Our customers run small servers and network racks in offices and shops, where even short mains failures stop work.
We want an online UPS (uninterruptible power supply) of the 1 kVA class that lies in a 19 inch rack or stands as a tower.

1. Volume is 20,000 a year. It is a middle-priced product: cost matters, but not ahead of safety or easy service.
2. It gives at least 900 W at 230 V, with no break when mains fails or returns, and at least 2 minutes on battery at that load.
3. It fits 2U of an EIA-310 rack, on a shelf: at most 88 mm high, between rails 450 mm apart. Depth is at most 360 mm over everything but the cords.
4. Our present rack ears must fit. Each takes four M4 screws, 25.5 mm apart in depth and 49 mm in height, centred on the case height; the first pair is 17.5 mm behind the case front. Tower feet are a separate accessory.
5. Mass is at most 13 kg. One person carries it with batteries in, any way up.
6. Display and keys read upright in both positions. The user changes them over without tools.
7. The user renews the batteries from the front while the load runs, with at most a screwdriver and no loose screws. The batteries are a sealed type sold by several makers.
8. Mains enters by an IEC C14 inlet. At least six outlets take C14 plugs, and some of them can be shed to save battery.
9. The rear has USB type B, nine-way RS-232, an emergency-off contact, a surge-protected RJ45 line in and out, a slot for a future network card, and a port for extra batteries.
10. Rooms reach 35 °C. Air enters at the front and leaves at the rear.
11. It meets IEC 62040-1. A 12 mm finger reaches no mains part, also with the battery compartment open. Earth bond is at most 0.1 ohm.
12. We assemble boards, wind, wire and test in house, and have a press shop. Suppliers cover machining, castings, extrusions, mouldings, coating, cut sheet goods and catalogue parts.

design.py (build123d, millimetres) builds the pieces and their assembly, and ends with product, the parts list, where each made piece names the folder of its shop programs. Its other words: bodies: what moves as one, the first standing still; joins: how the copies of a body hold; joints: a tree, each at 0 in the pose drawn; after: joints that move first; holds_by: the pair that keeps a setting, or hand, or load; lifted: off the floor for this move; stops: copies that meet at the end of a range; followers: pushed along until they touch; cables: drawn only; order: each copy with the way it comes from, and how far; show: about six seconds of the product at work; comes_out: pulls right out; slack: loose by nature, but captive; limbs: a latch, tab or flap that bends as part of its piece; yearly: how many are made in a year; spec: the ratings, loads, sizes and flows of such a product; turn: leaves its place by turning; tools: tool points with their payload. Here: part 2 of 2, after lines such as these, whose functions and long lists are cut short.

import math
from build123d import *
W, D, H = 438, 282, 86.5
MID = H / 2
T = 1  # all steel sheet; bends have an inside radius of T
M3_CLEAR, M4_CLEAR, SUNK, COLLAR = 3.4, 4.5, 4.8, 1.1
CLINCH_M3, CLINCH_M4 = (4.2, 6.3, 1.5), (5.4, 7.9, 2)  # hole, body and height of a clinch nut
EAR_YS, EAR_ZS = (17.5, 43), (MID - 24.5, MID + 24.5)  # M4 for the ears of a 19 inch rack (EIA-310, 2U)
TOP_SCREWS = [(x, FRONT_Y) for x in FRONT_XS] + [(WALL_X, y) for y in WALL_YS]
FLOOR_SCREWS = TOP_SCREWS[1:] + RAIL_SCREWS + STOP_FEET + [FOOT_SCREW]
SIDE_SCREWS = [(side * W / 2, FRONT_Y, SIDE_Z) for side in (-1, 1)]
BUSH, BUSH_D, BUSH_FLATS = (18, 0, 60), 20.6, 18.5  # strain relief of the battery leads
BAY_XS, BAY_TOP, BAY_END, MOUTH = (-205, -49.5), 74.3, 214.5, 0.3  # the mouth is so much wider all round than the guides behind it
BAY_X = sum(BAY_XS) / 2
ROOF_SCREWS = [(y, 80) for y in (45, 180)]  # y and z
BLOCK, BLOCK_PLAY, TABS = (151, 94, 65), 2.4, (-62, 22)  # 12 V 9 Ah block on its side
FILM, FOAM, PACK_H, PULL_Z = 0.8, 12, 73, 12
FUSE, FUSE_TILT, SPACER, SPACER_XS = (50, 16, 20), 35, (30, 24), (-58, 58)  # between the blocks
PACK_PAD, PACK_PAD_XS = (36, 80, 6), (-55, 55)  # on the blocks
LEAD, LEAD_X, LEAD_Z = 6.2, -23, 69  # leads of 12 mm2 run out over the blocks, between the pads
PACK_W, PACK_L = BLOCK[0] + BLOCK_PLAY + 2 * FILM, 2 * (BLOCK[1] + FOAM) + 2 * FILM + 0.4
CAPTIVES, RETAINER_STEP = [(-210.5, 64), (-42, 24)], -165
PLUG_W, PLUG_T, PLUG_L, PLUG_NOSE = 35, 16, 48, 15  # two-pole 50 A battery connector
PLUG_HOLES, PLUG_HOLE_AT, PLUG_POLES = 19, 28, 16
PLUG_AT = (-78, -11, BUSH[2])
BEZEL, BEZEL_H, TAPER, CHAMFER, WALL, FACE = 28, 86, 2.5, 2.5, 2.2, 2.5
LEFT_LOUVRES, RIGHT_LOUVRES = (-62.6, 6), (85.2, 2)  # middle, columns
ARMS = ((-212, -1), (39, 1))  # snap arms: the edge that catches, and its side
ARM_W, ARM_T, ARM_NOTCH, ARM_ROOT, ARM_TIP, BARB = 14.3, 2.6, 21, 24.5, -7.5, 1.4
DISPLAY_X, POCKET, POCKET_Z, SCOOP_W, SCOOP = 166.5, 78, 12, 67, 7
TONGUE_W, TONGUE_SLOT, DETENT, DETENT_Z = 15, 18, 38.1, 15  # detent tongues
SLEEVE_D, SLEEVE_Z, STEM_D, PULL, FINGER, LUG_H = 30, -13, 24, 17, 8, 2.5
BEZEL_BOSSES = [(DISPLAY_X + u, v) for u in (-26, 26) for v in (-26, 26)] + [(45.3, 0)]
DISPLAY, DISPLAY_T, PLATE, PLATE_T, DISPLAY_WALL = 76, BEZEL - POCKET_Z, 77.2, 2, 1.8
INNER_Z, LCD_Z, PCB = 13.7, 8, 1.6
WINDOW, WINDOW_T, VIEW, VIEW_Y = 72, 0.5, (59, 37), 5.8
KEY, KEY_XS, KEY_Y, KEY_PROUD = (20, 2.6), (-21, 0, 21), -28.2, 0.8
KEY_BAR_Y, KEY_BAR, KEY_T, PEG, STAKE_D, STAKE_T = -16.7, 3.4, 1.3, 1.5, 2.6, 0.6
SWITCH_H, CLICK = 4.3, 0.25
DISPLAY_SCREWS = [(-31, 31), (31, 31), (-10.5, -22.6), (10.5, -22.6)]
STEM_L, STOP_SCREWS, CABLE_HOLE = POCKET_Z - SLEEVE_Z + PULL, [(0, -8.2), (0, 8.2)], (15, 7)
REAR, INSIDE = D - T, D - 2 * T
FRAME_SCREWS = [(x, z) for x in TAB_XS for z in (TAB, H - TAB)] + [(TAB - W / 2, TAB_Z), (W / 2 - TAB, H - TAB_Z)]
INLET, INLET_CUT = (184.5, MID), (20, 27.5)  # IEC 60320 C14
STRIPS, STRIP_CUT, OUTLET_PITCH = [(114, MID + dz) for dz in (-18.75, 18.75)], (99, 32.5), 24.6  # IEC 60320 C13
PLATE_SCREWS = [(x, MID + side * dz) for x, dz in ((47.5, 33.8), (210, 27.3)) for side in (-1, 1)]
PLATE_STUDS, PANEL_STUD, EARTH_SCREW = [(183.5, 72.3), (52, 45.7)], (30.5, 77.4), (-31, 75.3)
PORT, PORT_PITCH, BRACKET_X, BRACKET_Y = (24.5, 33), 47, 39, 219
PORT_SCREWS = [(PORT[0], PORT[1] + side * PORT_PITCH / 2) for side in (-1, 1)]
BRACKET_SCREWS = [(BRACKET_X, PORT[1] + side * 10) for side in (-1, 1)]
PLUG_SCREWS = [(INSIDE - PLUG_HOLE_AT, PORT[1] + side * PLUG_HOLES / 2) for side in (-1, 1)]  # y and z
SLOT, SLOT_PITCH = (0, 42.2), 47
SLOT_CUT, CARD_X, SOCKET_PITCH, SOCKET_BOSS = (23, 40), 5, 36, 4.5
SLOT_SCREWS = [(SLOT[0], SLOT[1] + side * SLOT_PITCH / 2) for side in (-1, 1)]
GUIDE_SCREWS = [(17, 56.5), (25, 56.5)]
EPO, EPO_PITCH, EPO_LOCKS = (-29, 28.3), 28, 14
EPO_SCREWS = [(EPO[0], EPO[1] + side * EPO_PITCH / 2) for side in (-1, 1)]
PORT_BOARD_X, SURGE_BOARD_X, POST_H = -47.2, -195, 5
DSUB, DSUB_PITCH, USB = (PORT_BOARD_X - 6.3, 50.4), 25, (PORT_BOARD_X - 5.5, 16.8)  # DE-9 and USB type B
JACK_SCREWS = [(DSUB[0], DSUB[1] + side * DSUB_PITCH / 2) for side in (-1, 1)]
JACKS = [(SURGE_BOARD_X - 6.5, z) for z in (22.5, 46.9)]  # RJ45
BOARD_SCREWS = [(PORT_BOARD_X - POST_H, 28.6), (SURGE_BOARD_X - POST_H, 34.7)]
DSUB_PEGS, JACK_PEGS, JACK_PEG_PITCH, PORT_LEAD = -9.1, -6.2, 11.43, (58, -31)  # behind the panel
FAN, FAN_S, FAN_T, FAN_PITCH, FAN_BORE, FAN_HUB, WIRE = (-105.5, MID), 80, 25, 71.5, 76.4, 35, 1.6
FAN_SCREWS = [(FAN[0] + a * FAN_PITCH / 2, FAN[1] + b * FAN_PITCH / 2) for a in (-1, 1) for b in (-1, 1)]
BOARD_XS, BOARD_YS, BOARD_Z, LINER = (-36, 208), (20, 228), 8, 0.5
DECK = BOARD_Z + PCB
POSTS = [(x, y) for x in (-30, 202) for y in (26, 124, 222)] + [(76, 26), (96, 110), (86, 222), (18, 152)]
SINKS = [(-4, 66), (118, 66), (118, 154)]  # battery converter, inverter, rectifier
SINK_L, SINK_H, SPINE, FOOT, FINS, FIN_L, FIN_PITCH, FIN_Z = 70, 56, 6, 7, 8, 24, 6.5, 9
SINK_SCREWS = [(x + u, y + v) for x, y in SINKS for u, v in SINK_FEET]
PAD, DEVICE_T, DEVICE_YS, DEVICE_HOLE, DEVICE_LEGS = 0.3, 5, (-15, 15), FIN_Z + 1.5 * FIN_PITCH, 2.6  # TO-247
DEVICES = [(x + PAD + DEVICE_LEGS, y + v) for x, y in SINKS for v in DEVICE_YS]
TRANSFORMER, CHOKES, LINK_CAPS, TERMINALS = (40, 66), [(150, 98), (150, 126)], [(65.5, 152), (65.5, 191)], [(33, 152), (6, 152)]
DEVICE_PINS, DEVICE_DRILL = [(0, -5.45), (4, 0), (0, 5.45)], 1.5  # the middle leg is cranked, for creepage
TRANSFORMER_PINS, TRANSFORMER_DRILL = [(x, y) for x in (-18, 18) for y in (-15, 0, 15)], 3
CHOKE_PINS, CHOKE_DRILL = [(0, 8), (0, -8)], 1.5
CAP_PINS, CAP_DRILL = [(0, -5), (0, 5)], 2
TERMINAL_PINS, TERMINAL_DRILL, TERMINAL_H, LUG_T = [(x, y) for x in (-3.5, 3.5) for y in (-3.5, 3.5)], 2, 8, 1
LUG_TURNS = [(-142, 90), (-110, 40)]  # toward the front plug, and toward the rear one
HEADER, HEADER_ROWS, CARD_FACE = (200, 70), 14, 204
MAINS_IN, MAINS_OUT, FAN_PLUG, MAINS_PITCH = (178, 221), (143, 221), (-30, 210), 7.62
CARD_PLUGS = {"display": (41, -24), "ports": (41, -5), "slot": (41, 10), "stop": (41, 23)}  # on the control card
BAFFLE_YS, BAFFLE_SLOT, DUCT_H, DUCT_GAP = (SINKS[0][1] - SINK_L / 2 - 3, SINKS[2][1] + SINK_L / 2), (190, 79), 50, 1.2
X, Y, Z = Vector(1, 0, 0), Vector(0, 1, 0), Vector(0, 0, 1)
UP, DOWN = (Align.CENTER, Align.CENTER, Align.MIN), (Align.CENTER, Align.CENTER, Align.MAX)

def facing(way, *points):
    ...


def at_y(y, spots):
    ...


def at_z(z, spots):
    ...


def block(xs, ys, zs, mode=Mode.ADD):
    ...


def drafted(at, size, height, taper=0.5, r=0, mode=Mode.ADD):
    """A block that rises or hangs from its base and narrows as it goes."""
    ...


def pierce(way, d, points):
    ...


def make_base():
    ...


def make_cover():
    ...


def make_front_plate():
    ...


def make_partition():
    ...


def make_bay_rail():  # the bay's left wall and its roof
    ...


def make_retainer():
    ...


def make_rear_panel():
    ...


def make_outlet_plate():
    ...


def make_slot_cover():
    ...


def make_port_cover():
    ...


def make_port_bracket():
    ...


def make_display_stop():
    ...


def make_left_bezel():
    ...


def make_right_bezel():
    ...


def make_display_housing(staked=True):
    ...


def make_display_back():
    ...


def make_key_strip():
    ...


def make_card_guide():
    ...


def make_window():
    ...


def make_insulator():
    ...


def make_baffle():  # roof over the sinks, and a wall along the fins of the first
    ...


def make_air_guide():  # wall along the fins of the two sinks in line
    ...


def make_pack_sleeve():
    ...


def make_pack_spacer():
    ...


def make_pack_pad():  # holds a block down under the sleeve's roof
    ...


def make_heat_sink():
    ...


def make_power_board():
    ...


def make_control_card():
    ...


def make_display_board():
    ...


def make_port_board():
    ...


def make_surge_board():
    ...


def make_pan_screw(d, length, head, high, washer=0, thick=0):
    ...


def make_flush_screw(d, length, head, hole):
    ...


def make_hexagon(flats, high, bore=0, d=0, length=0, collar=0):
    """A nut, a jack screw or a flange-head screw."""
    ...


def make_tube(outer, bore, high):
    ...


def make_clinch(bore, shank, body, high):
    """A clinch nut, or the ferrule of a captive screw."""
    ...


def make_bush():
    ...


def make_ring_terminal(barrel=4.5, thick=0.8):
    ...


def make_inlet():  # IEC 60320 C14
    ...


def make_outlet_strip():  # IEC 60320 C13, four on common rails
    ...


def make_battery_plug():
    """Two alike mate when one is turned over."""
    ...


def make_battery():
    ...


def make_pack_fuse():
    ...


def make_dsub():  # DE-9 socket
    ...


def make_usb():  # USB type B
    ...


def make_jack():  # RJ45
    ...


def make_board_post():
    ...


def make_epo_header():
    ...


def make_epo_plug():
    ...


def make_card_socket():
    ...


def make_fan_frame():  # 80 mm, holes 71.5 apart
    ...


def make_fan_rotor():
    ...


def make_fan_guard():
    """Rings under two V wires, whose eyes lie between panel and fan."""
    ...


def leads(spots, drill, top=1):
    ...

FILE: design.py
def make_device():  # TO-247, its legs on the origin
    with BuildPart() as device:
        block((-DEVICE_LEGS, DEVICE_T - DEVICE_LEGS), (-8, 8), (DEVICE_HOLE - 14.7, DEVICE_HOLE + 6.2))
        leads(DEVICE_PINS, DEVICE_DRILL, 5)
        block((0, DEVICE_PINS[1][0]), (-0.5, 0.5), (4.2, 4.8))
        with Locations(*facing(X, (0, 0, DEVICE_HOLE))):
            Hole(1.8)
    return device.part


def make_thermal_pad():
    with BuildPart() as pad:
        block((0, PAD), (-12, 12), (0.5, DEVICE_HOLE + 10))  # down past the legs
        pierce(X, 3.2, [(0, 0, DEVICE_HOLE)])
    return pad.part

def make_transformer():
    with BuildPart() as transformer:
        block((-21, 21), (-20, 20), (0, 4))
        block((-10.5, 10.5), (-27.5, 27.5), (2, 46))
        drafted((0, 0, 10), (42, 37), 28, 0, r=10)
        leads(TRANSFORMER_PINS, TRANSFORMER_DRILL)
    return transformer.part


def make_choke():
    with BuildPart() as choke:
        with Locations(*facing(Y, (0, 0, 22.5))):
            Cylinder(21, 18)
            Hole(8)
        fillet(choke.edges().filter_by(GeomType.CIRCLE), 4)
        block((-12, 12), (-10, 10), (0, 3))
        leads(CHOKE_PINS, CHOKE_DRILL)
    return choke.part


def make_link_capacitor():
    with BuildPart() as can:
        Cylinder(17.5, 45, align=UP)
        fillet(can.edges().sort_by(Axis.Z)[-1], 1.5)
        leads(CAP_PINS, CAP_DRILL)
    return can.part


def make_terminal():
    with BuildPart() as terminal:
        Box(10, 10, TERMINAL_H, align=UP)
        Hole(2)
        leads(TERMINAL_PINS, TERMINAL_DRILL)
    return terminal.part


def make_header():
    ys = (-1.27 * HEADER_ROWS, 1.27 * HEADER_ROWS)
    with BuildPart() as header:
        block((-2.5, 2.5), ys, (0, 2.5))
        block((1.5, CARD_FACE - HEADER[0]), ys, (3.7, 8.8))
        with GridLocations(0, 2.54, 1, HEADER_ROWS):
            Box(4, 0.64, 7.9, align=UP)
    return header.part


def make_lcd():
    with BuildPart() as lcd:
        Box(VIEW[0] + 8, VIEW[1] + 4, INNER_Z - LCD_Z - 0.4, align=UP)
    return lcd.part


def make_switch():
    with BuildPart() as switch:
        Box(6, 6, 3.5, align=UP)
        with GridLocations(7.5, 4.5, 2, 2):
            Box(1.5, 0.7, 0.3, align=UP)
        with Locations((0, 0, 3.5)):
            Hole(1.85, 1.3)
    return switch.part


# ---- Places

def rear(spots, y=REAR, turn=0):
    return [Plane(point, x_dir=-Z, z_dir=Y).location * Rot(0, 0, turn) for point in at_y(y, spots)]


def upright(x, y, z=0):
    """A board that stands along the case with its parts toward -x."""
    return Plane((x + PCB, y, z), x_dir=Z, z_dir=-X).location


def on_deck(spots, z=0):
    return [Pos(x, y, DECK + z) for x, y in spots]


FRONT = Location((0, 0, MID), (90, 0, 0))
MODULE = FRONT * Pos(DISPLAY_X, 0, POCKET_Z)
PACK = Pos(BAY_X, BAY_END - PACK_L - 0.2, T)
CARD = upright(CARD_FACE, HEADER[1], DECK)
GUIDE = rear([SLOT], BRACKET_Y + T)[0]
SOCKET = GUIDE * Pos(0, -CARD_X, -SOCKET_BOSS)
EAR_NUTS = [place for side in (-1, 1) for place in facing(-side * X, *[(side * (W / 2 - 2 * T), y, z) for y in EAR_YS for z in EAR_ZS])]
STUDS = [Plane(point, x_dir=way, z_dir=-Y).location for point, way in zip(at_y(D, PLATE_STUDS) + at_y(REAR, [PANEL_STUD]), (-X - Z, -Z, -X))]
RINGS = [stud * Pos(0, 0, T + 0.8) for stud in STUDS] + [stud * Pos(0, 0, T + 1.6) * Rot(0, 0, turn) for stud, turn in zip(STUDS[1:], (180, 45))]  # the last two bond plate and panel
BLOCKS = [PACK * Pos(0, FILM + 0.2, FILM + BLOCK[2] / 2), PACK * Location((0, PACK_L - FILM - 0.2, FILM + BLOCK[2] / 2), (0, 0, 180))]  # their tabs lie at opposite ends
PACK_FUSE = BLOCKS[0] * Location((0, BLOCK[1], 0), (0, -FUSE_TILT, 0))
CHASSIS_PLUG = Plane(PLUG_AT, x_dir=Z, z_dir=-X).location
PACK_PLUG = CHASSIS_PLUG * Location((0, 0, -PLUG_NOSE), (180, 0, 0))
PORT_PLUG = rear([PORT], INSIDE, 180)[0]  # plus lies at +x of every plug, and so uppermost here
LUGS = [place * Rot(0, 0, turn) * Pos(0, 0, TERMINAL_H + k * LUG_T) for place, turns in zip(on_deck(TERMINALS), LUG_TURNS) for k, turn in enumerate(turns)]

if __name__ == "__main__":
    pan6, pan8, pan20 = [make_pan_screw(3, length, 5.6, 2.4) for length in (6, 8, 20)]
    toothed6, sprung12, nut = make_pan_screw(3, 6, 5.6, 2.4, 6, 0.4), make_pan_screw(3, 12, 5.6, 2.4, 7, 1.3), make_clinch(4, *CLINCH_M4)
    flush, captive = make_flush_screw(3, 5, SUNK, M3_CLEAR), make_pan_screw(3, 9, 9, 4)
    tap65, tap95, tap29 = make_pan_screw(2.2, 6.5, 4.2, 1.8), make_pan_screw(2.2, 9.5, 4.2, 1.8), make_pan_screw(2.9, 9.5, 5.5, 2.4)
    sink, device, plug = make_heat_sink(), make_device(), make_battery_plug()
    assembly = Compound(children=[
        make_base(),  # Base-1
        Location((0, 0, H), (0, 180, 0)) * make_cover(),  # Cover-1
        make_front_plate(),  # Front plate-1
        *[place * nut for place in EAR_NUTS],  # Ear nut
        *[place * make_clinch(3, *CLINCH_M3) for place in facing(Y, *at_y(T, CAPTIVES))],  # Retainer nut
        make_partition(),  # Partition-1
        make_bay_rail(),  # Bay rail-1
        *[place * pan6 for place in facing(X, *[(BAY_XS[1] + T, *spot) for spot in ROOF_SCREWS])],  # Roof screw
        *[place * flush for place in facing(-Z, *at_z(0, FLOOR_SCREWS)) + facing(-X, SIDE_SCREWS[0]) + facing(X, SIDE_SCREWS[1]) + facing(Z, *at_z(H, TOP_SCREWS))],  # Case screw
        Plane(BUSH, x_dir=Z, z_dir=-Y).location * make_bush(),  # Strain relief-1
        FRONT * make_left_bezel(),  # Left bezel-1
        FRONT * make_right_bezel(),  # Right bezel-1
        *[place * tap29 for place in facing(Y, *[(x, T, MID + v) for x, v in BEZEL_BOSSES])],  # Bezel screw
        MODULE * make_display_housing(),  # Display housing-1
        MODULE * make_display_back(),  # Display back-1
        MODULE * make_key_strip(),  # Key strip-1
        MODULE * Pos(0, 0, DISPLAY_T) * make_window(),  # Window-1
        MODULE * Pos(0, 0, LCD_Z - PCB) * make_display_board(),  # Display board-1
        MODULE * Pos(0, VIEW_Y, LCD_Z) * make_lcd(),  # LCD-1
        *[MODULE * Pos(x, KEY_Y, LCD_Z) * make_switch() for x in KEY_XS],  # Key switch
        *[MODULE * Pos(x, KEY_Y, LCD_Z + SWITCH_H - 1.6) * make_tube(3.5, 0, 1.6) for x in KEY_XS],  # Switch button
        *[MODULE * place * tap95 for place in facing(-Z, *at_z(LCD_Z - PCB - 3, DISPLAY_SCREWS))],  # Display screw
        MODULE * Pos(0, 0, -STEM_L) * make_display_stop(),  # Display stop-1

        *[MODULE * place * tap65 for place in facing(-Z, *at_z(-STEM_L - T, STOP_SCREWS))],  # Stop screw
        PACK * make_pack_sleeve(),  # Pack sleeve-1
        *[place * make_battery() for place in BLOCKS],  # Battery
        *[place * Location((x, BLOCK[1], 0), (-90, 0, 0)) * make_pack_spacer() for place in BLOCKS for x in SPACER_XS],  # Pack spacer
        *[place * Pos(x, BLOCK[1] / 2, BLOCK[2] / 2) * make_pack_pad() for place in BLOCKS for x in PACK_PAD_XS],  # Pack pad
        PACK_FUSE * make_pack_fuse(),  # Pack fuse-1
        make_retainer(),  # Retainer-1
        *[place * make_clinch(3.2, 5.68, 8, 5) for place in facing(-Y, *at_y(-T, CAPTIVES))],  # Captive ferrule
        *[place * captive for place in facing(-Y, *at_y(-T - 5, CAPTIVES))],  # Captive screw
        *[place * plug for place in (CHASSIS_PLUG, PACK_PLUG, PORT_PLUG)],  # Battery plug
        *[Pos(x, y, 0) * make_tube(4.2, 3, BOARD_Z) for x, y in POSTS],  # Standoff
        Pos(0, 0, T) * make_insulator(),  # Insulator-1
        Pos(0, 0, BOARD_Z) * make_power_board(),  # Power board-1
        *[place * pan6 for place in on_deck(POSTS)],  # Board screw
        *[place * sink for place in on_deck(SINKS)],  # Heat sink
        *[place * pan8 for place in facing(-Z, *at_z(BOARD_Z, SINK_SCREWS))],  # Sink screw
        *[place * Pos(-PAD - DEVICE_LEGS, 0, 0) * make_thermal_pad() for place in on_deck(DEVICES)],  # Thermal pad
        *[place * device for place in on_deck(DEVICES[:2])],  # MOSFET
        *[place * device for place in on_deck(DEVICES[2:])],  # IGBT
        *[place * Location((DEVICE_T - DEVICE_LEGS, 0, DEVICE_HOLE), (0, 90, 0)) * sprung12 for place in on_deck(DEVICES)],  # Device screw
        Pos(*TRANSFORMER, DECK) * make_transformer(),  # Transformer-1
        *[place * make_choke() for place in on_deck(CHOKES)],  # Choke

        *[place * make_link_capacitor() for place in on_deck(LINK_CAPS)],  # Link capacitor
        *[place * make_terminal() for place in on_deck(TERMINALS)],  # Battery terminal
        *[place * make_ring_terminal(7.5, LUG_T) for place in LUGS],  # Battery lug
        *[place * make_pan_screw(4, 10, 8, 3.1, 9, 1.7) for place in on_deck(TERMINALS, TERMINAL_H + 2 * LUG_T)],  # Terminal screw
        Pos(*HEADER, DECK) * make_header(),  # Header-1
        CARD * make_control_card(),  # Control card-1
        Pos(0, 0, DECK + SINK_H) * make_baffle(),  # Air baffle-1
        Pos(0, 0, DECK + SINK_H) * make_air_guide(),  # Air guide-1
        *[place * Pos(-SPINE / 2, 0, FILM) * pan6 for place in on_deck(SINKS, SINK_H)],  # Baffle screw
        Pos(0, REAR, 0) * make_rear_panel(),  # Rear panel-1
        *[place * toothed6 for place in rear(FRAME_SCREWS + PLATE_SCREWS, D)],  # Frame screw
        Pos(0, REAR, 0) * make_outlet_plate(),  # Outlet plate-1
        *[place * pan6 for place in rear(PORT_SCREWS, D) + rear(BRACKET_SCREWS + EPO_SCREWS + BOARD_SCREWS)],  # Panel screw
        rear([INLET], D)[0] * make_inlet(),  # Inlet-1
        *[place * make_outlet_strip() for place in rear(STRIPS, D)],  # Outlet strip
        *[place * make_tube(4, 0, 10) for place in STUDS],  # Earth stud
        *[place * Pos(0, 0, T) * make_tube(8, 4.3, 0.8) for place in STUDS],  # Toothed washer
        *[place * make_ring_terminal() for place in RINGS],  # Earth ring
        *[place * Pos(0, 0, 0.8) * make_hexagon(7, 3.2, 4) for place in RINGS[:1] + RINGS[3:]],  # Earth nut
        facing(-Y, *at_y(INSIDE, [EARTH_SCREW]))[0] * nut,  # Earth screw nut-1
        rear([EARTH_SCREW])[0] * make_hexagon(7, 3.8, 0, 4, 8, 9.5),  # Earth screw-1
        rear([PORT])[0] * make_port_cover(),  # Port cover-1
        make_port_bracket(),  # Port bracket-1
        *[place * pan20 for place in facing(-X, *[(PORT[0] - PLUG_T / 2, *spot) for spot in PLUG_SCREWS])],  # Plug screw
        rear([SLOT])[0] * make_slot_cover(),  # Slot cover-1
        *[place * make_flush_screw(2, 5, 3.7, 2.3) for place in rear(SLOT_SCREWS, D)],  # Slot screw
        GUIDE * make_card_guide(),  # Card guide-1
        SOCKET * make_card_socket(),  # Card socket-1
        *[SOCKET * place * tap65 for place in facing(-Z, *[(side * SOCKET_PITCH / 2, 0, -2) for side in (-1, 1)])],  # Socket screw
        *[place * pan6 for place in rear(GUIDE_SCREWS, BRACKET_Y + T + 2)],  # Guide screw
        rear([EPO], INSIDE)[0] * make_epo_header(),  # EPO header-1
        rear([EPO], INSIDE)[0] * make_epo_plug(),  # EPO plug-1
        *[rear([EPO], INSIDE)[0] * Pos(side * EPO_LOCKS / 2, 0, 7) * make_pan_screw(2, 10, 4, 1.6) for side in (-1, 1)],  # Lock screw
        upright(PORT_BOARD_X, INSIDE) * make_port_board(),  # Port board-1
        rear([DSUB], INSIDE)[0] * make_dsub(),  # Serial socket-1
        *[place * make_hexagon(4.8, 5, 2.8, 3, 4.5) for place in rear(JACK_SCREWS)],  # Jack screw
        rear([USB], INSIDE)[0] * make_usb(),  # USB socket-1
        upright(SURGE_BOARD_X, INSIDE) * make_surge_board(),  # Surge board-1
        *[place * make_jack() for place in rear(JACKS, INSIDE)],  # RJ45 jack
        *[place * make_board_post() for place in rear(BOARD_SCREWS, INSIDE)],  # Board post
        rear([FAN], INSIDE)[0] * make_fan_guard(),  # Fan guard-1
        rear([FAN], INSIDE - WIRE)[0] * make_fan_frame(),  # Fan frame-1
        rear([FAN], INSIDE - WIRE)[0] * make_fan_rotor(),  # Fan rotor-1
        *[place * make_flush_screw(5, 8, 6.5, 5.2) for place in rear(FAN_SCREWS)],  # Fan screw
    ])


# ---- Product

def made(folder, material, finish, **more):
    return {"folder": folder, "material": material, "finish": finish, **more}


def unit(name, material, finish, grams, *threads, **more):
    return {"bought": name, "material": material, "finish": finish, "grams": grams, "threads": list(threads), **more}


def thread(male, d, pitch, top, bottom, x=0):
    return {"male": male, "d": d, "pitch": pitch, "from": [x, 0, top], "to": [x, 0, bottom]}


def copies(name, *span):
    return [f"{name}-{k + 1}" for k in range(*span)]


def put(way, travel, *names):
    return {"put": list(names), "from": list(way), "travel": travel}


def group(name, first, *steps):
    return {"group": name, "steps": [{"put": [first]}, *steps]}


def before(joint):
    """What is opened ahead of this step of a battery swap."""
    return dict(list(OPEN.items())[:list(OPEN).index(joint)])


def spot(place, *point):
    return tuple((place * Pos(*point)).position)


def lead(d, colour, *points):
    """A cable through points of the frame, or of the body that is named after a point."""
    way = lambda k: (Vector(points[min(k + 1, len(points) - 1)][:3]) - Vector(points[max(k - 1, 0)][:3])).normalized()
    return {"d": d, "finish": f"{colour} plastic", "through": [[(*p, "frame")[3], list(p[:3]), list(way(k))] for k, p in enumerate(points)]}


def wiring():
    """The battery leads, and the inner wiring"""
    tab = lambda block, side, out=0: (*spot(BLOCKS[block], TABS[0] + out, BLOCK[1] + 3.3, side * TABS[1]), "pack")
    pack = lambda *point: (*spot(PACK, *point), "pack")
    pole = lambda place, side, back=0: spot(place, side * PLUG_POLES / 2, 0, 2 - PLUG_L - back)
    lug = lambda k, out=0: spot(LUGS[k], 16.5 + out, 0, 3.5 + out / 3)
    ring = lambda k, out=0: spot(RINGS[k], 16.5 + out, 0, 2 + out)
    block_pin = lambda at, k, up=0: (at[0] + k * MAINS_PITCH, at[1], DECK + 15.3 + up)
    inlet = lambda x, y, back=0: spot(rear([INLET], D)[0], x, y, -24 - back)
    strip = lambda k, x, back=0: spot(rear(STRIPS, D)[k], x, 0, -26 - back)
    card = lambda name, up=0: spot(CARD, *CARD_PLUGS[name], PCB + 6 + up)
    fuse = lambda side: (*spot(PACK_FUSE, side * FUSE[0] / 2, FUSE[1] / 2, 0), "pack")
    roof, gap = DECK + SINK_H + FILM + 1.6, PACK_L / 2
    over = lambda name, *points: [card(name), card(name, 4), (BAFFLE_SLOT[0], card(name)[1], roof - 4), (BAFFLE_SLOT[0] - 8, card(name)[1], roof), *points]
    cables = [lead(LEAD, "white", tab(k, side), tab(k, side, 20), fuse(side)) for k, side in ((0, -1), (1, 1))]
    for k, (side, colour) in enumerate(((1, "red"), (-1, "black"))):
        x, z = LEAD_X - side * 3.3, BUSH[2] + side * LEAD / 2
        rise = [pack(x, gap - 12, LEAD_Z - 1)] if side > 0 else [pack(0, gap + 8, 36), pack(x, gap + 4, LEAD_Z - 4)]
        port = [(34, 195, 37), lug(1, 8)] if side > 0 else [(24, 190, 25), lug(3, 6)]
        cables += [lead(LEAD, colour, tab(k, side), tab(k, side, 22), *rise, *[pack(x, y, LEAD_Z) for y in (gap - 30, 12, 0)],
                        (*pole(PACK_PLUG, side, 14), "pack plug"), (*pole(PACK_PLUG, side), "pack plug")),
                   lead(LEAD, colour, *[(*pole(CHASSIS_PLUG, side, back), "case plug") for back in (0, 14)], (BUSH[0] - 12, -20, z), *[(BUSH[0], y, z) for y in (-8, 2, 12)],
                        *[(11.5, y, z - 12) for y in (50, 95)], lug(2 * k, 10), lug(2 * k)),
                   lead(LEAD, colour, pole(PORT_PLUG, side), pole(PORT_PLUG, side, 18), *port, lug(2 * k + 1))]
    for x, pin, colour in ((-7, 1, "brown"), (7, 0, "blue")):
        cables.append(lead(3, colour, inlet(x, -2), inlet(x, -2, 12), block_pin(MAINS_IN, pin, 14), block_pin(MAINS_IN, pin)))
    for k in (0, 1):
        cables += [lead(2.6, "brown", strip(k, 10), strip(k, 10, 12), block_pin(MAINS_OUT, -0.5 - k, 14), block_pin(MAINS_OUT, -0.5 - k)),
                   lead(2.6, "blue", strip(k, -10), strip(k, -10, 12), block_pin(MAINS_OUT, 0.5 + k, 14), block_pin(MAINS_OUT, 0.5 + k)),
                   lead(2.6, "green", strip(k, 0), strip(k, 0, 10), (PLATE_STUDS[1][0] + 4, 250, 22), ring(1, 6), ring(1))]
    return cables + [
        lead(1, "grey", *[spot(rear([EPO], INSIDE)[0], x, -2, z) for x, z in ((-1.9, 9.5), (-1.5, 12), (1.5, 12), (1.9, 9.5))]),  # the link
        lead(3, "green", inlet(0, 2), inlet(0, 2, 10), (170, 255, 48), ring(0, 6), ring(0)),
        lead(3, "green", ring(3), ring(3, 6), (36, 258, 70), (14, 262, 68), ring(4, 2), ring(4)),
        lead(3, "green", block_pin(MAINS_IN, -1), block_pin(MAINS_IN, -1, 25), (150, 232, 76), (12, 250, 76), ring(2, 6), ring(2)),
        *[lead(1.4, colour, (FAN[0] + FAN_S / 2 - 3, 255, z), (-58, 236, z + 10), (FAN_PLUG[0] + dx, FAN_PLUG[1], 32), (FAN_PLUG[0] + dx, FAN_PLUG[1], DECK + 6))
          for colour, z, dx in (("red", 10, -1.25), ("black", 12, 1.25))],
        lead(4, "grey", (*spot(MODULE, 0, 0, 2.4), "display"), (*spot(MODULE, 0, 0, -STEM_L - 2), "display"),
             *[(DISPLAY_X + u, 42, MID + v) for u, v in ((-8, -6), (-24, -4), (-22, 13), (8, 16))], card("display", 10), card("display")),  # with a loop for the pull
        lead(3, "grey", *over("ports", (100, 110, roof), (-30, 205, roof), (PORT_BOARD_X - 12, 238, roof), (PORT_BOARD_X - 5, INSIDE + PORT_LEAD[1], PORT_LEAD[0]))),
        lead(3, "grey", *over("slot", (100, 120, roof), (5, 194, roof), (5, 203, 56), spot(SOCKET, 0, 0, -7), spot(SOCKET, 0, 0, -4))),
        lead(2.5, "grey", *over("stop", (100, 128, roof), (-15, 188, roof + 3), (EPO[0], 236, 50), (EPO[0], INSIDE - 12, EPO[1])))]


STEEL, ZINC, BLACK, ABS, PLASTIC = "steel DC01", "galvanised steel DX51D", "#303134 paint", "ABS V0", "#38383a plastic"
M3 = lambda length: {"bought": f"ISO7045 M3x{length}", "finish": "nickel"}
FAN_NAME, SWITCH_NAME = "fan 80 x 25 12 V 4 W 50 CFM 70 Pa", "SMD key switch 6 x 6, 4.3 high, travel 0.25, 2.6 N"
CAPTIVE_NAME, EPO_NAME = "captive panel screw M3 with press-in ferrule", "two-way through-panel header, 3.81 pitch"
KEYS, KEY_ROOT = ("on", "select", "off"), KEY_BAR_Y - KEY_BAR / 2 - 0.5
SOLDERED = {"Power board-1": ["Transformer-1", "Header-1", *copies("MOSFET", 2), *copies("IGBT", 4), *copies("Choke", 2), *copies("Link capacitor", 2), *copies("Battery terminal", 2)],
            "Control card-1": ["Header-1"], "Display board-1": ["LCD-1", *copies("Key switch", 3)],
            "Port board-1": ["Serial socket-1", "USB socket-1", "Board post-1"], "Surge board-1": [*copies("RJ45 jack", 2), "Board post-2"]}
SWITCHES = copies("MOSFET", 2) + copies("IGBT", 4)
UNDONE = 6 * 360  # six turns free the captive screws
OPEN = {"bezel": 250, "left screw": UNDONE, "right screw": UNDONE, "retainer": 200, "unplug": 16, "leads": 80}

product = {
    "name": "2U rack/tower online UPS, 1 kVA",
    "yearly": 20000,
    "pieces": {
        "Base": made("base", STEEL, BLACK), "Cover": made("cover", STEEL, BLACK), "Front plate": made("front_plate", STEEL, BLACK),
        "Partition": made("partition", ZINC, "zinc steel"), "Bay rail": made("bay_rail", ZINC, "zinc steel"), "Retainer": made("retainer", ZINC, "zinc steel"),
        "Rear panel": made("rear_panel", ZINC, "zinc steel"), "Outlet plate": made("outlet_plate", ZINC, "zinc steel"),
        "Slot cover": made("slot_cover", STEEL, BLACK), "Port cover": made("port_cover", STEEL, BLACK),
        "Port bracket": made("port_bracket", ZINC, "zinc steel"), "Display stop": made("display_stop", ZINC, "zinc steel"),
        "Left bezel": made("left_bezel", ABS, PLASTIC), "Right bezel": made("right_bezel", ABS, PLASTIC),
        "Display housing": made("display_housing", ABS, PLASTIC, set=True), "Display back": made("display_back", ABS, PLASTIC),
        "Key strip": made("key_strip", ABS, "#b4b4b4 plastic"), "Card guide": made("card_guide", ABS, "black plastic"),
        "Window": made("window", "PC", "#101010 clear"), "Insulator": made("insulator", "PC V0", "black plastic"), "Air baffle": made("air_baffle", "PC V0", "black plastic"),
        "Pack sleeve": made("pack_sleeve", "PC V0", "#d8d8d8 plastic", flexible=True), "Pack spacer": made("pack_spacer", "foam", "dark grey foam"),
        "Pack pad": made("pack_pad", "foam", "dark grey foam"), "Air guide": made("air_guide", "PC V0", "black plastic"),
        "Heat sink": made("heat_sink", "aluminium 6063-T6", "aluminium"),
        **{name: made(name.lower().replace(" ", "_"), "FR4", "green") for name in ("Power board", "Control card", "Display board", "Port board", "Surge board")},
        "Panel screw": M3(6), "Board screw": M3(6), "Baffle screw": M3(6), "Guide screw": M3(6), "Roof screw": M3(6), "Sink screw": M3(8), "Plug screw": M3(20),
        "Frame screw": unit("pan screw M3 x 6 with captive toothed washer", "steel", "nickel", 0.7, thread(True, 3, 0.5, 0, -5.6)),
        "Device screw": unit("pan screw M3 x 12 with captive spring and plain washers", "steel", "nickel", 1.1, thread(True, 3, 0.5, 0, -10.7)),
        "Terminal screw": unit("pan screw M4 x 10 with captive spring and plain washers", "steel", "nickel", 2.2, thread(True, 4, 0.7, 0, -8.3)),
        "Ear nut": {"bought": "CLINCH M4"}, "Earth screw nut": {"bought": "CLINCH M4"}, "Retainer nut": {"bought": "CLINCH M3"}, "Socket screw": {"bought": "TAPPING 2.2x6.5"},
        "Bezel screw": {"bought": "TAPPING 2.9x9.5"}, "Display screw": {"bought": "TAPPING 2.2x9.5"}, "Stop screw": {"bought": "TAPPING 2.2x6.5"},
        "Standoff": {"bought": "STANDOFF M3x8"}, "Earth stud": {"bought": "STUD M4x10"}, "Earth nut": {"bought": "ISO4032 M4"},
        "Case screw": unit("screw M3 x 5, undercut flat head 4.8, cross recess", "steel", "blackened steel", 0.3, thread(True, 3, 0.5, -0.7, -5)),
        "Slot screw": unit("screw M2 x 5, undercut flat head 3.7, cross recess", "steel", "blackened steel", 0.15, thread(True, 2, 0.4, -0.7, -5)),
        "Fan screw": unit("self-tapping fan screw 5 x 8, countersunk", "steel", "nickel", 1.2, thread(True, 5, -1.6, -0.7, -8)),
        "Earth screw": unit("earth screw M4 x 8, serrated hexagon flange head", "steel", "nickel", 2.2, thread(True, 4, 0.7, 0, -8)),
        "Jack screw": unit("D-sub jack screw M3 x 4.5", "brass", "nickel", 0.8, thread(True, 3, 0.5, 0, -4.5)),
        "Captive screw": unit(CAPTIVE_NAME, "steel", "nickel", 2.3, thread(True, 3, 0.5, -5, -9)), "Captive ferrule": unit(CAPTIVE_NAME, "steel", "nickel", 1.7),
        "Toothed washer": unit("toothed lock washer M4", "spring steel", "zinc steel", 0.2),
        "Earth ring": unit("crimp ring terminal M4, 1.5 to 2.5 mm2", "copper, tinned", "tin", 0.8), "Battery lug": unit("crimp ring terminal M4, 10 to 16 mm2", "copper, tinned", "tin", 4),

        "Strain relief": unit("split bushing that grips two 6.2 leads, hole 20.6 x 18.5, 1 mm panel", "PA6", "black plastic", 5),
        "Pack fuse": unit("bolt-down fuse 70 A 58 V in an insulated in-line holder", "PA6 V0", "black plastic", 20),
        "Battery": unit("sealed lead-acid battery 12 V 9 Ah, 151 x 65 x 94", "lead in ABS", "dark grey plastic", 2500),
        "Battery plug": unit("two-pole battery connector 50 A, keyed for 24 V", "PC V0", "#c8281e plastic", 28),
        "Inlet": unit("IEC appliance inlet C14, 10 A 250 V, snap-in", "PA6 V0", "black plastic", 11),
        "Outlet strip": unit("IEC outlet strip 4 x C13, 10 A 250 V, snap-in", "PA6 V0", "black plastic", 60),
        "Serial socket": unit("D-sub 9 socket, right angle", "steel and PBT", "nickel", 9, *[thread(False, 3, 0.5, 0, -3.5, side * DSUB_PITCH / 2) for side in (-1, 1)]),
        "USB socket": unit("USB type B socket, right angle", "brass and PBT", "nickel", 3.5),
        "RJ45 jack": unit("RJ45 jack 8P8C, right angle", "PBT V0", "black plastic", 3),
        "Board post": unit("solder-in screw terminal M3, right angle", "brass", "tin", 2.5, thread(False, 3, 0.5, 0, -6)),
        "EPO header": unit(EPO_NAME, "PA6 V0", "#4aa86a plastic", 4, *[thread(False, *size, side * pitch / 2) for side in (-1, 1)
                                                                  for *size, pitch in ((3, 0.5, 0, -4, EPO_PITCH), (2, 0.4, 2, -12, EPO_LOCKS))]),
        "EPO plug": unit("two-way screw terminal plug with link, 3.81 pitch", "PA6 V0", "#4aa86a plastic", 3), "Lock screw": {"bought": "ISO7045 M2x10", "finish": "blackened steel"},
        "Card socket": unit("card edge socket 2 x 10, 2.54 pitch, with ears and lead", "PBT V0", "black plastic", 5),
        "Fan frame": unit(FAN_NAME, "PBT-GF30", "black plastic", 50), "Fan rotor": unit(FAN_NAME, "PBT-GF30", "black plastic", 35),
        "Fan guard": unit("wire finger guard for an 80 mm fan", "steel", "chrome", 15),
        "MOSFET": unit("MOSFET TO-247 100 V 2.6 milliohm, 12 W", "epoxy and copper", "black plastic", 6),
        "IGBT": unit("IGBT with diode TO-247 900 V 28 A, 10 W", "epoxy and copper", "black plastic", 6),
        "Thermal pad": unit("insulating thermal pad for TO-247, 0.3 thick", "silicone", "grey rubber", 0.3),
        "Transformer": unit("ferrite push-pull transformer 1:20, 1.2 kW, wound to order", "ferrite and copper", "#d8b830 plastic", 380),
        "Choke": unit("toroidal choke 1.2 mH 10 A", "copper on a powder core", "copper", 130),
        "Link capacitor": unit("electrolytic capacitor 470 uF 450 V, 35 x 45", "aluminium", "#1c2a50 plastic", 55),
        "Battery terminal": unit("solder-in screw terminal M4, 80 A", "brass", "tin", 6, thread(False, 4, 0.7, TERMINAL_H, 0)),
        "Header": unit("pin header 2 x 14, 2.54 pitch, right angle", "brass and PBT", "black plastic", 3),
        "LCD": unit("segment LCD, negative, with edge-lit light guide, 67 x 41", "glass", "#251b19 plastic", 22),
        "Key switch": unit(SWITCH_NAME, "PA6", "black plastic", 0.25), "Switch button": unit(SWITCH_NAME, "acetal", "grey plastic", 0.03),
    },
    "bodies": {
        "frame": [], "rotor": ["Fan rotor-1"], "left bezel": ["Left bezel-1"],
        "display": ["Display housing-1", "Display back-1", "Display stop-1", "Display board-1", "Key strip-1", "Window-1", "LCD-1",
                    *copies("Key switch", 3), *copies("Display screw", 4), *copies("Stop screw", 2)],
        **{f"{key} button": [f"Switch button-{k + 1}"] for k, key in enumerate(KEYS)},
        "retainer": ["Retainer-1", *copies("Captive ferrule", 2)], "left screw": ["Captive screw-1"], "right screw": ["Captive screw-2"],
        "pack": ["Pack sleeve-1", *copies("Battery", 2), *copies("Pack spacer", 4), *copies("Pack pad", 4), "Pack fuse-1"], "pack plug": ["Battery plug-2"], "case plug": ["Battery plug-1"],
    },

    "joins": [
        *[[part, board, "solder"] for board, parts in SOLDERED.items() for part in parts],
        *[[part, "Power board-1", "glue"] for part in ("Transformer-1", *copies("Choke", 2), *copies("Link capacitor", 2))],  # silicone, so that their pins bear no weight
        # what is pressed is clinched, before any coating: the sheet flows into an undercut in the shank
        *[[post, "Base-1", "press"] for post in copies("Standoff", len(POSTS))],
        *[[stud, sheet, "press"] for stud, sheet in zip(copies("Earth stud", 3), ("Outlet plate-1", "Outlet plate-1", "Rear panel-1"))],
        *[[part, "Outlet plate-1", "snap"] for part in ("Inlet-1", *copies("Outlet strip", 2))],
        *[[ferrule, "Retainer-1", "press"] for ferrule in copies("Captive ferrule", 2)],
        *[[nut, "Front plate-1", "press"] for nut in copies("Ear nut", len(EAR_NUTS)) + copies("Retainer nut", 2)],
        ["Earth screw nut-1", "Rear panel-1", "press"], ["Strain relief-1", "Front plate-1", "snap"], ["Display housing-1", "Key strip-1", "stake"],
        # these are stuck with double-sided tape
        *[[f"Battery-{k}", part, "glue"] for k in (1, 2) for part in ("Pack sleeve-1", *copies("Pack spacer", 2 * k - 2, 2 * k), *copies("Pack pad", 2 * k - 2, 2 * k))],
        ["Pack fuse-1", "Battery-1", "glue"], ["Window-1", "Display housing-1", "glue"], ["Insulator-1", "Base-1", "glue"], ["Air guide-1", "Air baffle-1", "glue"],
    ],
    "joints": [
        {"name": "fan", "type": "hinge", "on": "frame", "moves": "rotor", "at": [FAN[0], INSIDE, FAN[1]], "axis": [0, 1, 0]},
        # the unit is stood on its battery end for the turn, not held in the air
        {"name": "display", "type": "turn-slide", "on": "frame", "moves": "display", "at": [DISPLAY_X, -POCKET_Z, MID], "axis": [0, -1, 0],
         "range": {"slide": [0, PULL], "turn": [-90, 0]}, "after": {"display.slide": PULL}, "lifted": True, "holds_by": ["left detent", "Display back-1"]},
        *[{"name": f"{key} switch", "type": "slide", "on": "display", "moves": f"{key} button", "at": list(spot(MODULE, x, KEY_Y, LCD_Z)), "axis": [0, 1, 0], "range": [0, CLICK]}
          for key, x in zip(KEYS, KEY_XS)],
        {"name": "bezel", "type": "slide", "on": "frame", "moves": "left bezel", "at": [LEFT_LOUVRES[0], 0, MID], "axis": [0, -1, 0], "range": [0, OPEN["bezel"]],
         "comes_out": True, "holds_by": ["left snap", "Front plate-1"]},
        *[{"name": name, "type": "screw", "on": "retainer", "moves": name, "at": [x, 0, z], "axis": [0, -1, 0], "pitch": 0.5, "range": [0, OPEN[name]],
           "comes_out": True, "after": before("left screw")} for name, (x, z) in zip(("left screw", "right screw"), CAPTIVES)],
        {"name": "retainer", "type": "slide", "on": "frame", "moves": "retainer", "at": [BAY_X, 0, MID], "axis": [0, -1, 0], "range": [0, OPEN["retainer"]],
         "comes_out": True, "after": before("retainer")},
        # both plugs hang on their leads, and their contact springs hold them together
        {"name": "leads", "type": "hinge", "on": "frame", "moves": "case plug", "at": [BUSH[0], *PLUG_AT[1:]], "axis": [0, 0, 1], "range": [0, OPEN["leads"]], "slack": True, "after": before("leads")},
        {"name": "unplug", "type": "slide", "on": "pack", "moves": "pack plug", "at": list(PLUG_AT), "axis": [-1, 0, 0], "range": [0, OPEN["unplug"]],
         "comes_out": True, "after": before("unplug")},
        {"name": "pack", "type": "slide", "on": "frame", "moves": "pack", "at": [BAY_X, 0, MID], "axis": [0, -1, 0], "range": [0, BAY_END + 6], "comes_out": True, "after": OPEN},
    ],
    "limbs": [
        *[{"name": key, "of": "Key strip-1", "box": [[x - 10.3, KEY_Y - 2, LCD_Z], [x + 10.3, KEY_ROOT, DISPLAY_T + 2]],
           "at": spot(MODULE, x, KEY_ROOT, INNER_Z - KEY_T / 2), "axis": [1, 0, 0], "range": [0, 2]} for key, x in zip(KEYS, KEY_XS)],
        *[{"name": f"{hand} snap", "of": "Left bezel-1", "box": [[x - side * 0.5 - 2.2, -ARM_W / 2 - 0.5, ARM_TIP - 1], [x - side * 0.5 + 2.2, ARM_W / 2 + 0.5, ARM_ROOT - 0.1]],
           "at": [x - side, -ARM_ROOT, MID], "axis": [0, 0, side], "range": [0, 3.5]} for hand, (x, side) in zip(("left", "right"), ARMS)],
        *[{"name": f"{hand} detent", "of": "Right bezel-1",
           "box": [[DISPLAY_X + side * 39.7 - 1.9, -TONGUE_W / 2 - 0.5, POCKET_Z + 0.3], [DISPLAY_X + side * 39.7 + 1.9, TONGUE_W / 2 + 0.5, BEZEL - FACE - 0.1]],
           "at": [DISPLAY_X + side * 40.6, FACE - BEZEL, MID], "axis": [0, 0, -side], "range": [0, 3.5]} for hand, side in (("left", -1), ("right", 1))],
    ],
    "followers": [
        *[{"joint": f"{key} switch", "between": [f"Switch button-{k + 1}", key], "toward": -1} for k, key in enumerate(KEYS)],
        *[{"joint": f"{hand} snap", "between": [f"{hand} snap", "Front plate-1"], "toward": -1} for hand in ("left", "right")],
        *[{"joint": f"{hand} detent", "between": [f"{hand} detent", "Display back-1"], "toward": -1} for hand in ("left", "right")],
    ],
    "stops": [
        {"joint": "display.slide", "at": 0, "between": ["Display back-1", "Right bezel-1"]},
        {"joint": "display.slide", "at": PULL, "between": ["Display stop-1", "Right bezel-1"]},
        *[{"joint": "display.turn", "at": angle, "between": ["Display stop-1", "Right bezel-1"]} for angle in (-90, 0)],
        {"joint": "bezel", "at": 0, "between": ["Left bezel-1", "Front plate-1"]},
        {"joint": "retainer", "at": 0, "between": ["Retainer-1", "Front plate-1"]},
        {"joint": "pack", "at": 0, "between": ["Pack sleeve-1", "Partition-1"]},
    ],
    "cables": wiring(),
    "order": [
        {"put": ["Base-1"]}, put(-Z, 12, *copies("Standoff", len(POSTS))), put(Z, 90, "Insulator-1"),
        group("bay", "Partition-1", put(Z, 80, "Bay rail-1"), put(X, 10, *copies("Roof screw", 2))), {"put": ["@bay"], "path": [[0, 0, 10], [10, 0, 0], [0, 0, 80]]},
        group("display board", "Display board-1", put(-Y, 10, "LCD-1"), *[put(-Y, 10, f"Key switch-{k}", f"Switch button-{k}") for k in (1, 2, 3)]),
        group("display", "Display housing-1", put(Y, 20, "Key strip-1"), put(-Y, 10, "Window-1"), put(Y, 20, "@display board"), put(Y, 20, "Display back-1"),
              put(Y, 40, *copies("Display screw", 4))),
        group("right bezel", "Right bezel-1", put(-Y, 65, "@display"), put(Y, 10, "Display stop-1"), put(Y, 10, *copies("Stop screw", 2))),
        group("front", "Front plate-1", put(X, 10, *copies("Ear nut", 4)), put(-X, 10, *copies("Ear nut", 4, 8)), put(Y, 10, *copies("Retainer nut", 2)),
              put(-Y, 15, "Strain relief-1"), put(-Y, 40, "@right bezel"), put(Y, 60, *copies("Bezel screw", 5))),
        put(-Y, 60, "@front"), put(-Z, 10, *copies("Case screw", 8)), put(-X, 10, "Case screw-10"), put(X, 10, "Case screw-11"),
        *[group(f"sink {k}", f"Heat sink-{k + 1}", put(X, 10, *copies("Thermal pad", 2 * k, 2 * k + 2)), put(X, 10, *SWITCHES[2 * k:2 * k + 2]),
                put(X, 15, *copies("Device screw", 2 * k, 2 * k + 2))) for k in range(3)],
        group("control card", "Control card-1", put(-X, 10, "Header-1")),
        group("power board", "Power board-1", *[put(Z, 20, f"@sink {k}") for k in range(3)], put(-Z, 12, *copies("Sink screw", 6)),
              put(Z, 60, "Transformer-1", *copies("Choke", 2), *copies("Link capacitor", 2), *copies("Battery terminal", 2)), put(Z, 60, "@control card")),
        {"put": ["@power board"], "path": [[0, 0, 4], [0, 16, 0], [0, 0, 90]]}, put(Z, 80, *copies("Board screw", len(POSTS))),
        put(Z, 80, "Battery lug-1", "Battery lug-3"), put(Z, 80, "Battery lug-2", "Battery lug-4"), put(Z, 80, *copies("Terminal screw", 2)),
        group("outlet plate", "Outlet plate-1", put(Y, 12, *copies("Earth stud", 2)), put(-Y, 12, *copies("Toothed washer", 2)), put(-Y, 12, *copies("Earth ring", 2)),
              put(-Y, 12, "Earth nut-1"), put(Y, 30, "Inlet-1", *copies("Outlet strip", 2))),
        group("port bracket", "Port bracket-1", put(-X, 20, "Battery plug-3"), put(-X, 25, *copies("Plug screw", 2))),
        group("card guide", "Card guide-1", put(-Y, 15, "Card socket-1"), put(-Y, 10, *copies("Socket screw", 2))),
        group("port unit", "Port board-1", put(-X, 15, "Serial socket-1", "USB socket-1", "Board post-1")),
        group("surge unit", "Surge board-1", put(-X, 15, *copies("RJ45 jack", 2), "Board post-2")),
        group("bracket", "@port bracket", put(-X, 30, "@card guide"), put(Y, 10, *copies("Guide screw", 2))),
        group("rear", "Rear panel-1", put(-Y, 10, "Earth screw nut-1"), put(Y, 12, "Earth stud-3"), put(-Y, 12, "Toothed washer-3"), put(-Y, 12, "Earth ring-3"),
              put(Y, 35, "@outlet plate"), put(Y, 12, *copies("Frame screw", 8, 12)), put(-Y, 12, *copies("Earth ring", 3, 5)), put(-Y, 12, *copies("Earth nut", 1, 3)),
              put(-Y, 30, "@bracket"), put(-Y, 20, "@port unit"), put(-Y, 20, "@surge unit"), put(-Y, 20, "EPO header-1"),
              put(-Y, 20, "Fan guard-1"), put(-Y, 30, "Fan frame-1", "Fan rotor-1"), put(Y, 10, "Slot cover-1", "Port cover-1"),
              put(Y, 20, *copies("Panel screw", 8), *copies("Slot screw", 2), *copies("Jack screw", 2), *copies("Fan screw", 4), "Earth screw-1", "EPO plug-1"),
              put(Y, 12, *copies("Lock screw", 2))),
        {"put": ["@rear"], "path": [[0, -2, 0], [0, 0, 90]]}, put(-Z, 10, "Case screw-9"),
        group("duct", "Air baffle-1", put(-Z, 10, "Air guide-1")), put(Z, 80, "@duct"), put(Z, 25, *copies("Baffle screw", 3)),
        {"put": ["Cover-1"], "path": [[0, 8, 0], [0, 0, 60]]}, put(Z, 10, *copies("Case screw", 11, 16)), put(Y, 12, *copies("Frame screw", 8)),
        group("blocks", "Battery-1", put(Y, 25, *copies("Pack spacer", 2), "Pack fuse-1"), put(Y, 15, *copies("Pack spacer", 2, 4)), put(Y, 15, "Battery-2"),
              put(Z, 10, *copies("Pack pad", 4))),
        group("pack", "Pack sleeve-1", put(X, 170, "@blocks")),  # the sleeve is folded round the blocks
        put(-Y, 220, "@pack"),
        group("retainer", "Retainer-1", put(-Y, 10, *copies("Captive ferrule", 2))),
        put(-Y, 30, "@retainer"), put(-Y, 12, *copies("Captive screw", 2)),  # the screws come in their ferrules and go on with the retainer
        put(-Y, 30, "Battery plug-1"), put(-X, 16, "Battery plug-2"),  # each is on its leads from the wiring on
        put(-Y, 40, "Left bezel-1"),
    ],
    "show": [
        {"move": {"on": 2}, "seconds": 0.3}, {"light": True, "seconds": 0.3}, {"move": {"on": 0, "fan": 720}, "seconds": 0.5},
        {"move": {"display.slide": PULL}, "seconds": 0.5}, {"move": {"display.turn": -90}, "seconds": 0.7}, {"move": {"display.slide": 0}, "seconds": 0.4},
        {"move": {"bezel": OPEN["bezel"]}, "seconds": 0.9}, {"move": {"left screw": UNDONE, "right screw": UNDONE}, "seconds": 0.4},
        {"move": before("unplug"), "seconds": 0.6}, {"move": {"unplug": OPEN["unplug"]}, "seconds": 0.3},
        {"move": {"leads": OPEN["leads"]}, "seconds": 0.3}, {"move": {"pack": 150}, "seconds": 1},
    ],
    "spec": {
        "size": [W, 321, H], "grams": 11000, "volts": 230, "ip": 20,  # the depth is over keys and EPO plug
        "watts": 1000,  # at the outlets; the inlet takes the loss and the charge as well
        "mates": [["Inlet-1", "C14"], ["RJ45 jack-1", "RJ45 jack"], ["Rear panel-1", "fan 80 seat"], ["Ear nut-1", "M4"]],
        "swap": {"pull": [0, -1, 0], "grip": "Pack sleeve-1", "release": "bezel", "tools": False, "undo": copies("Captive screw", 2)},  # the pack's swap
        "air": {"in": [0, -1, 0], "watts": 110, "rise": 15},
    },
}
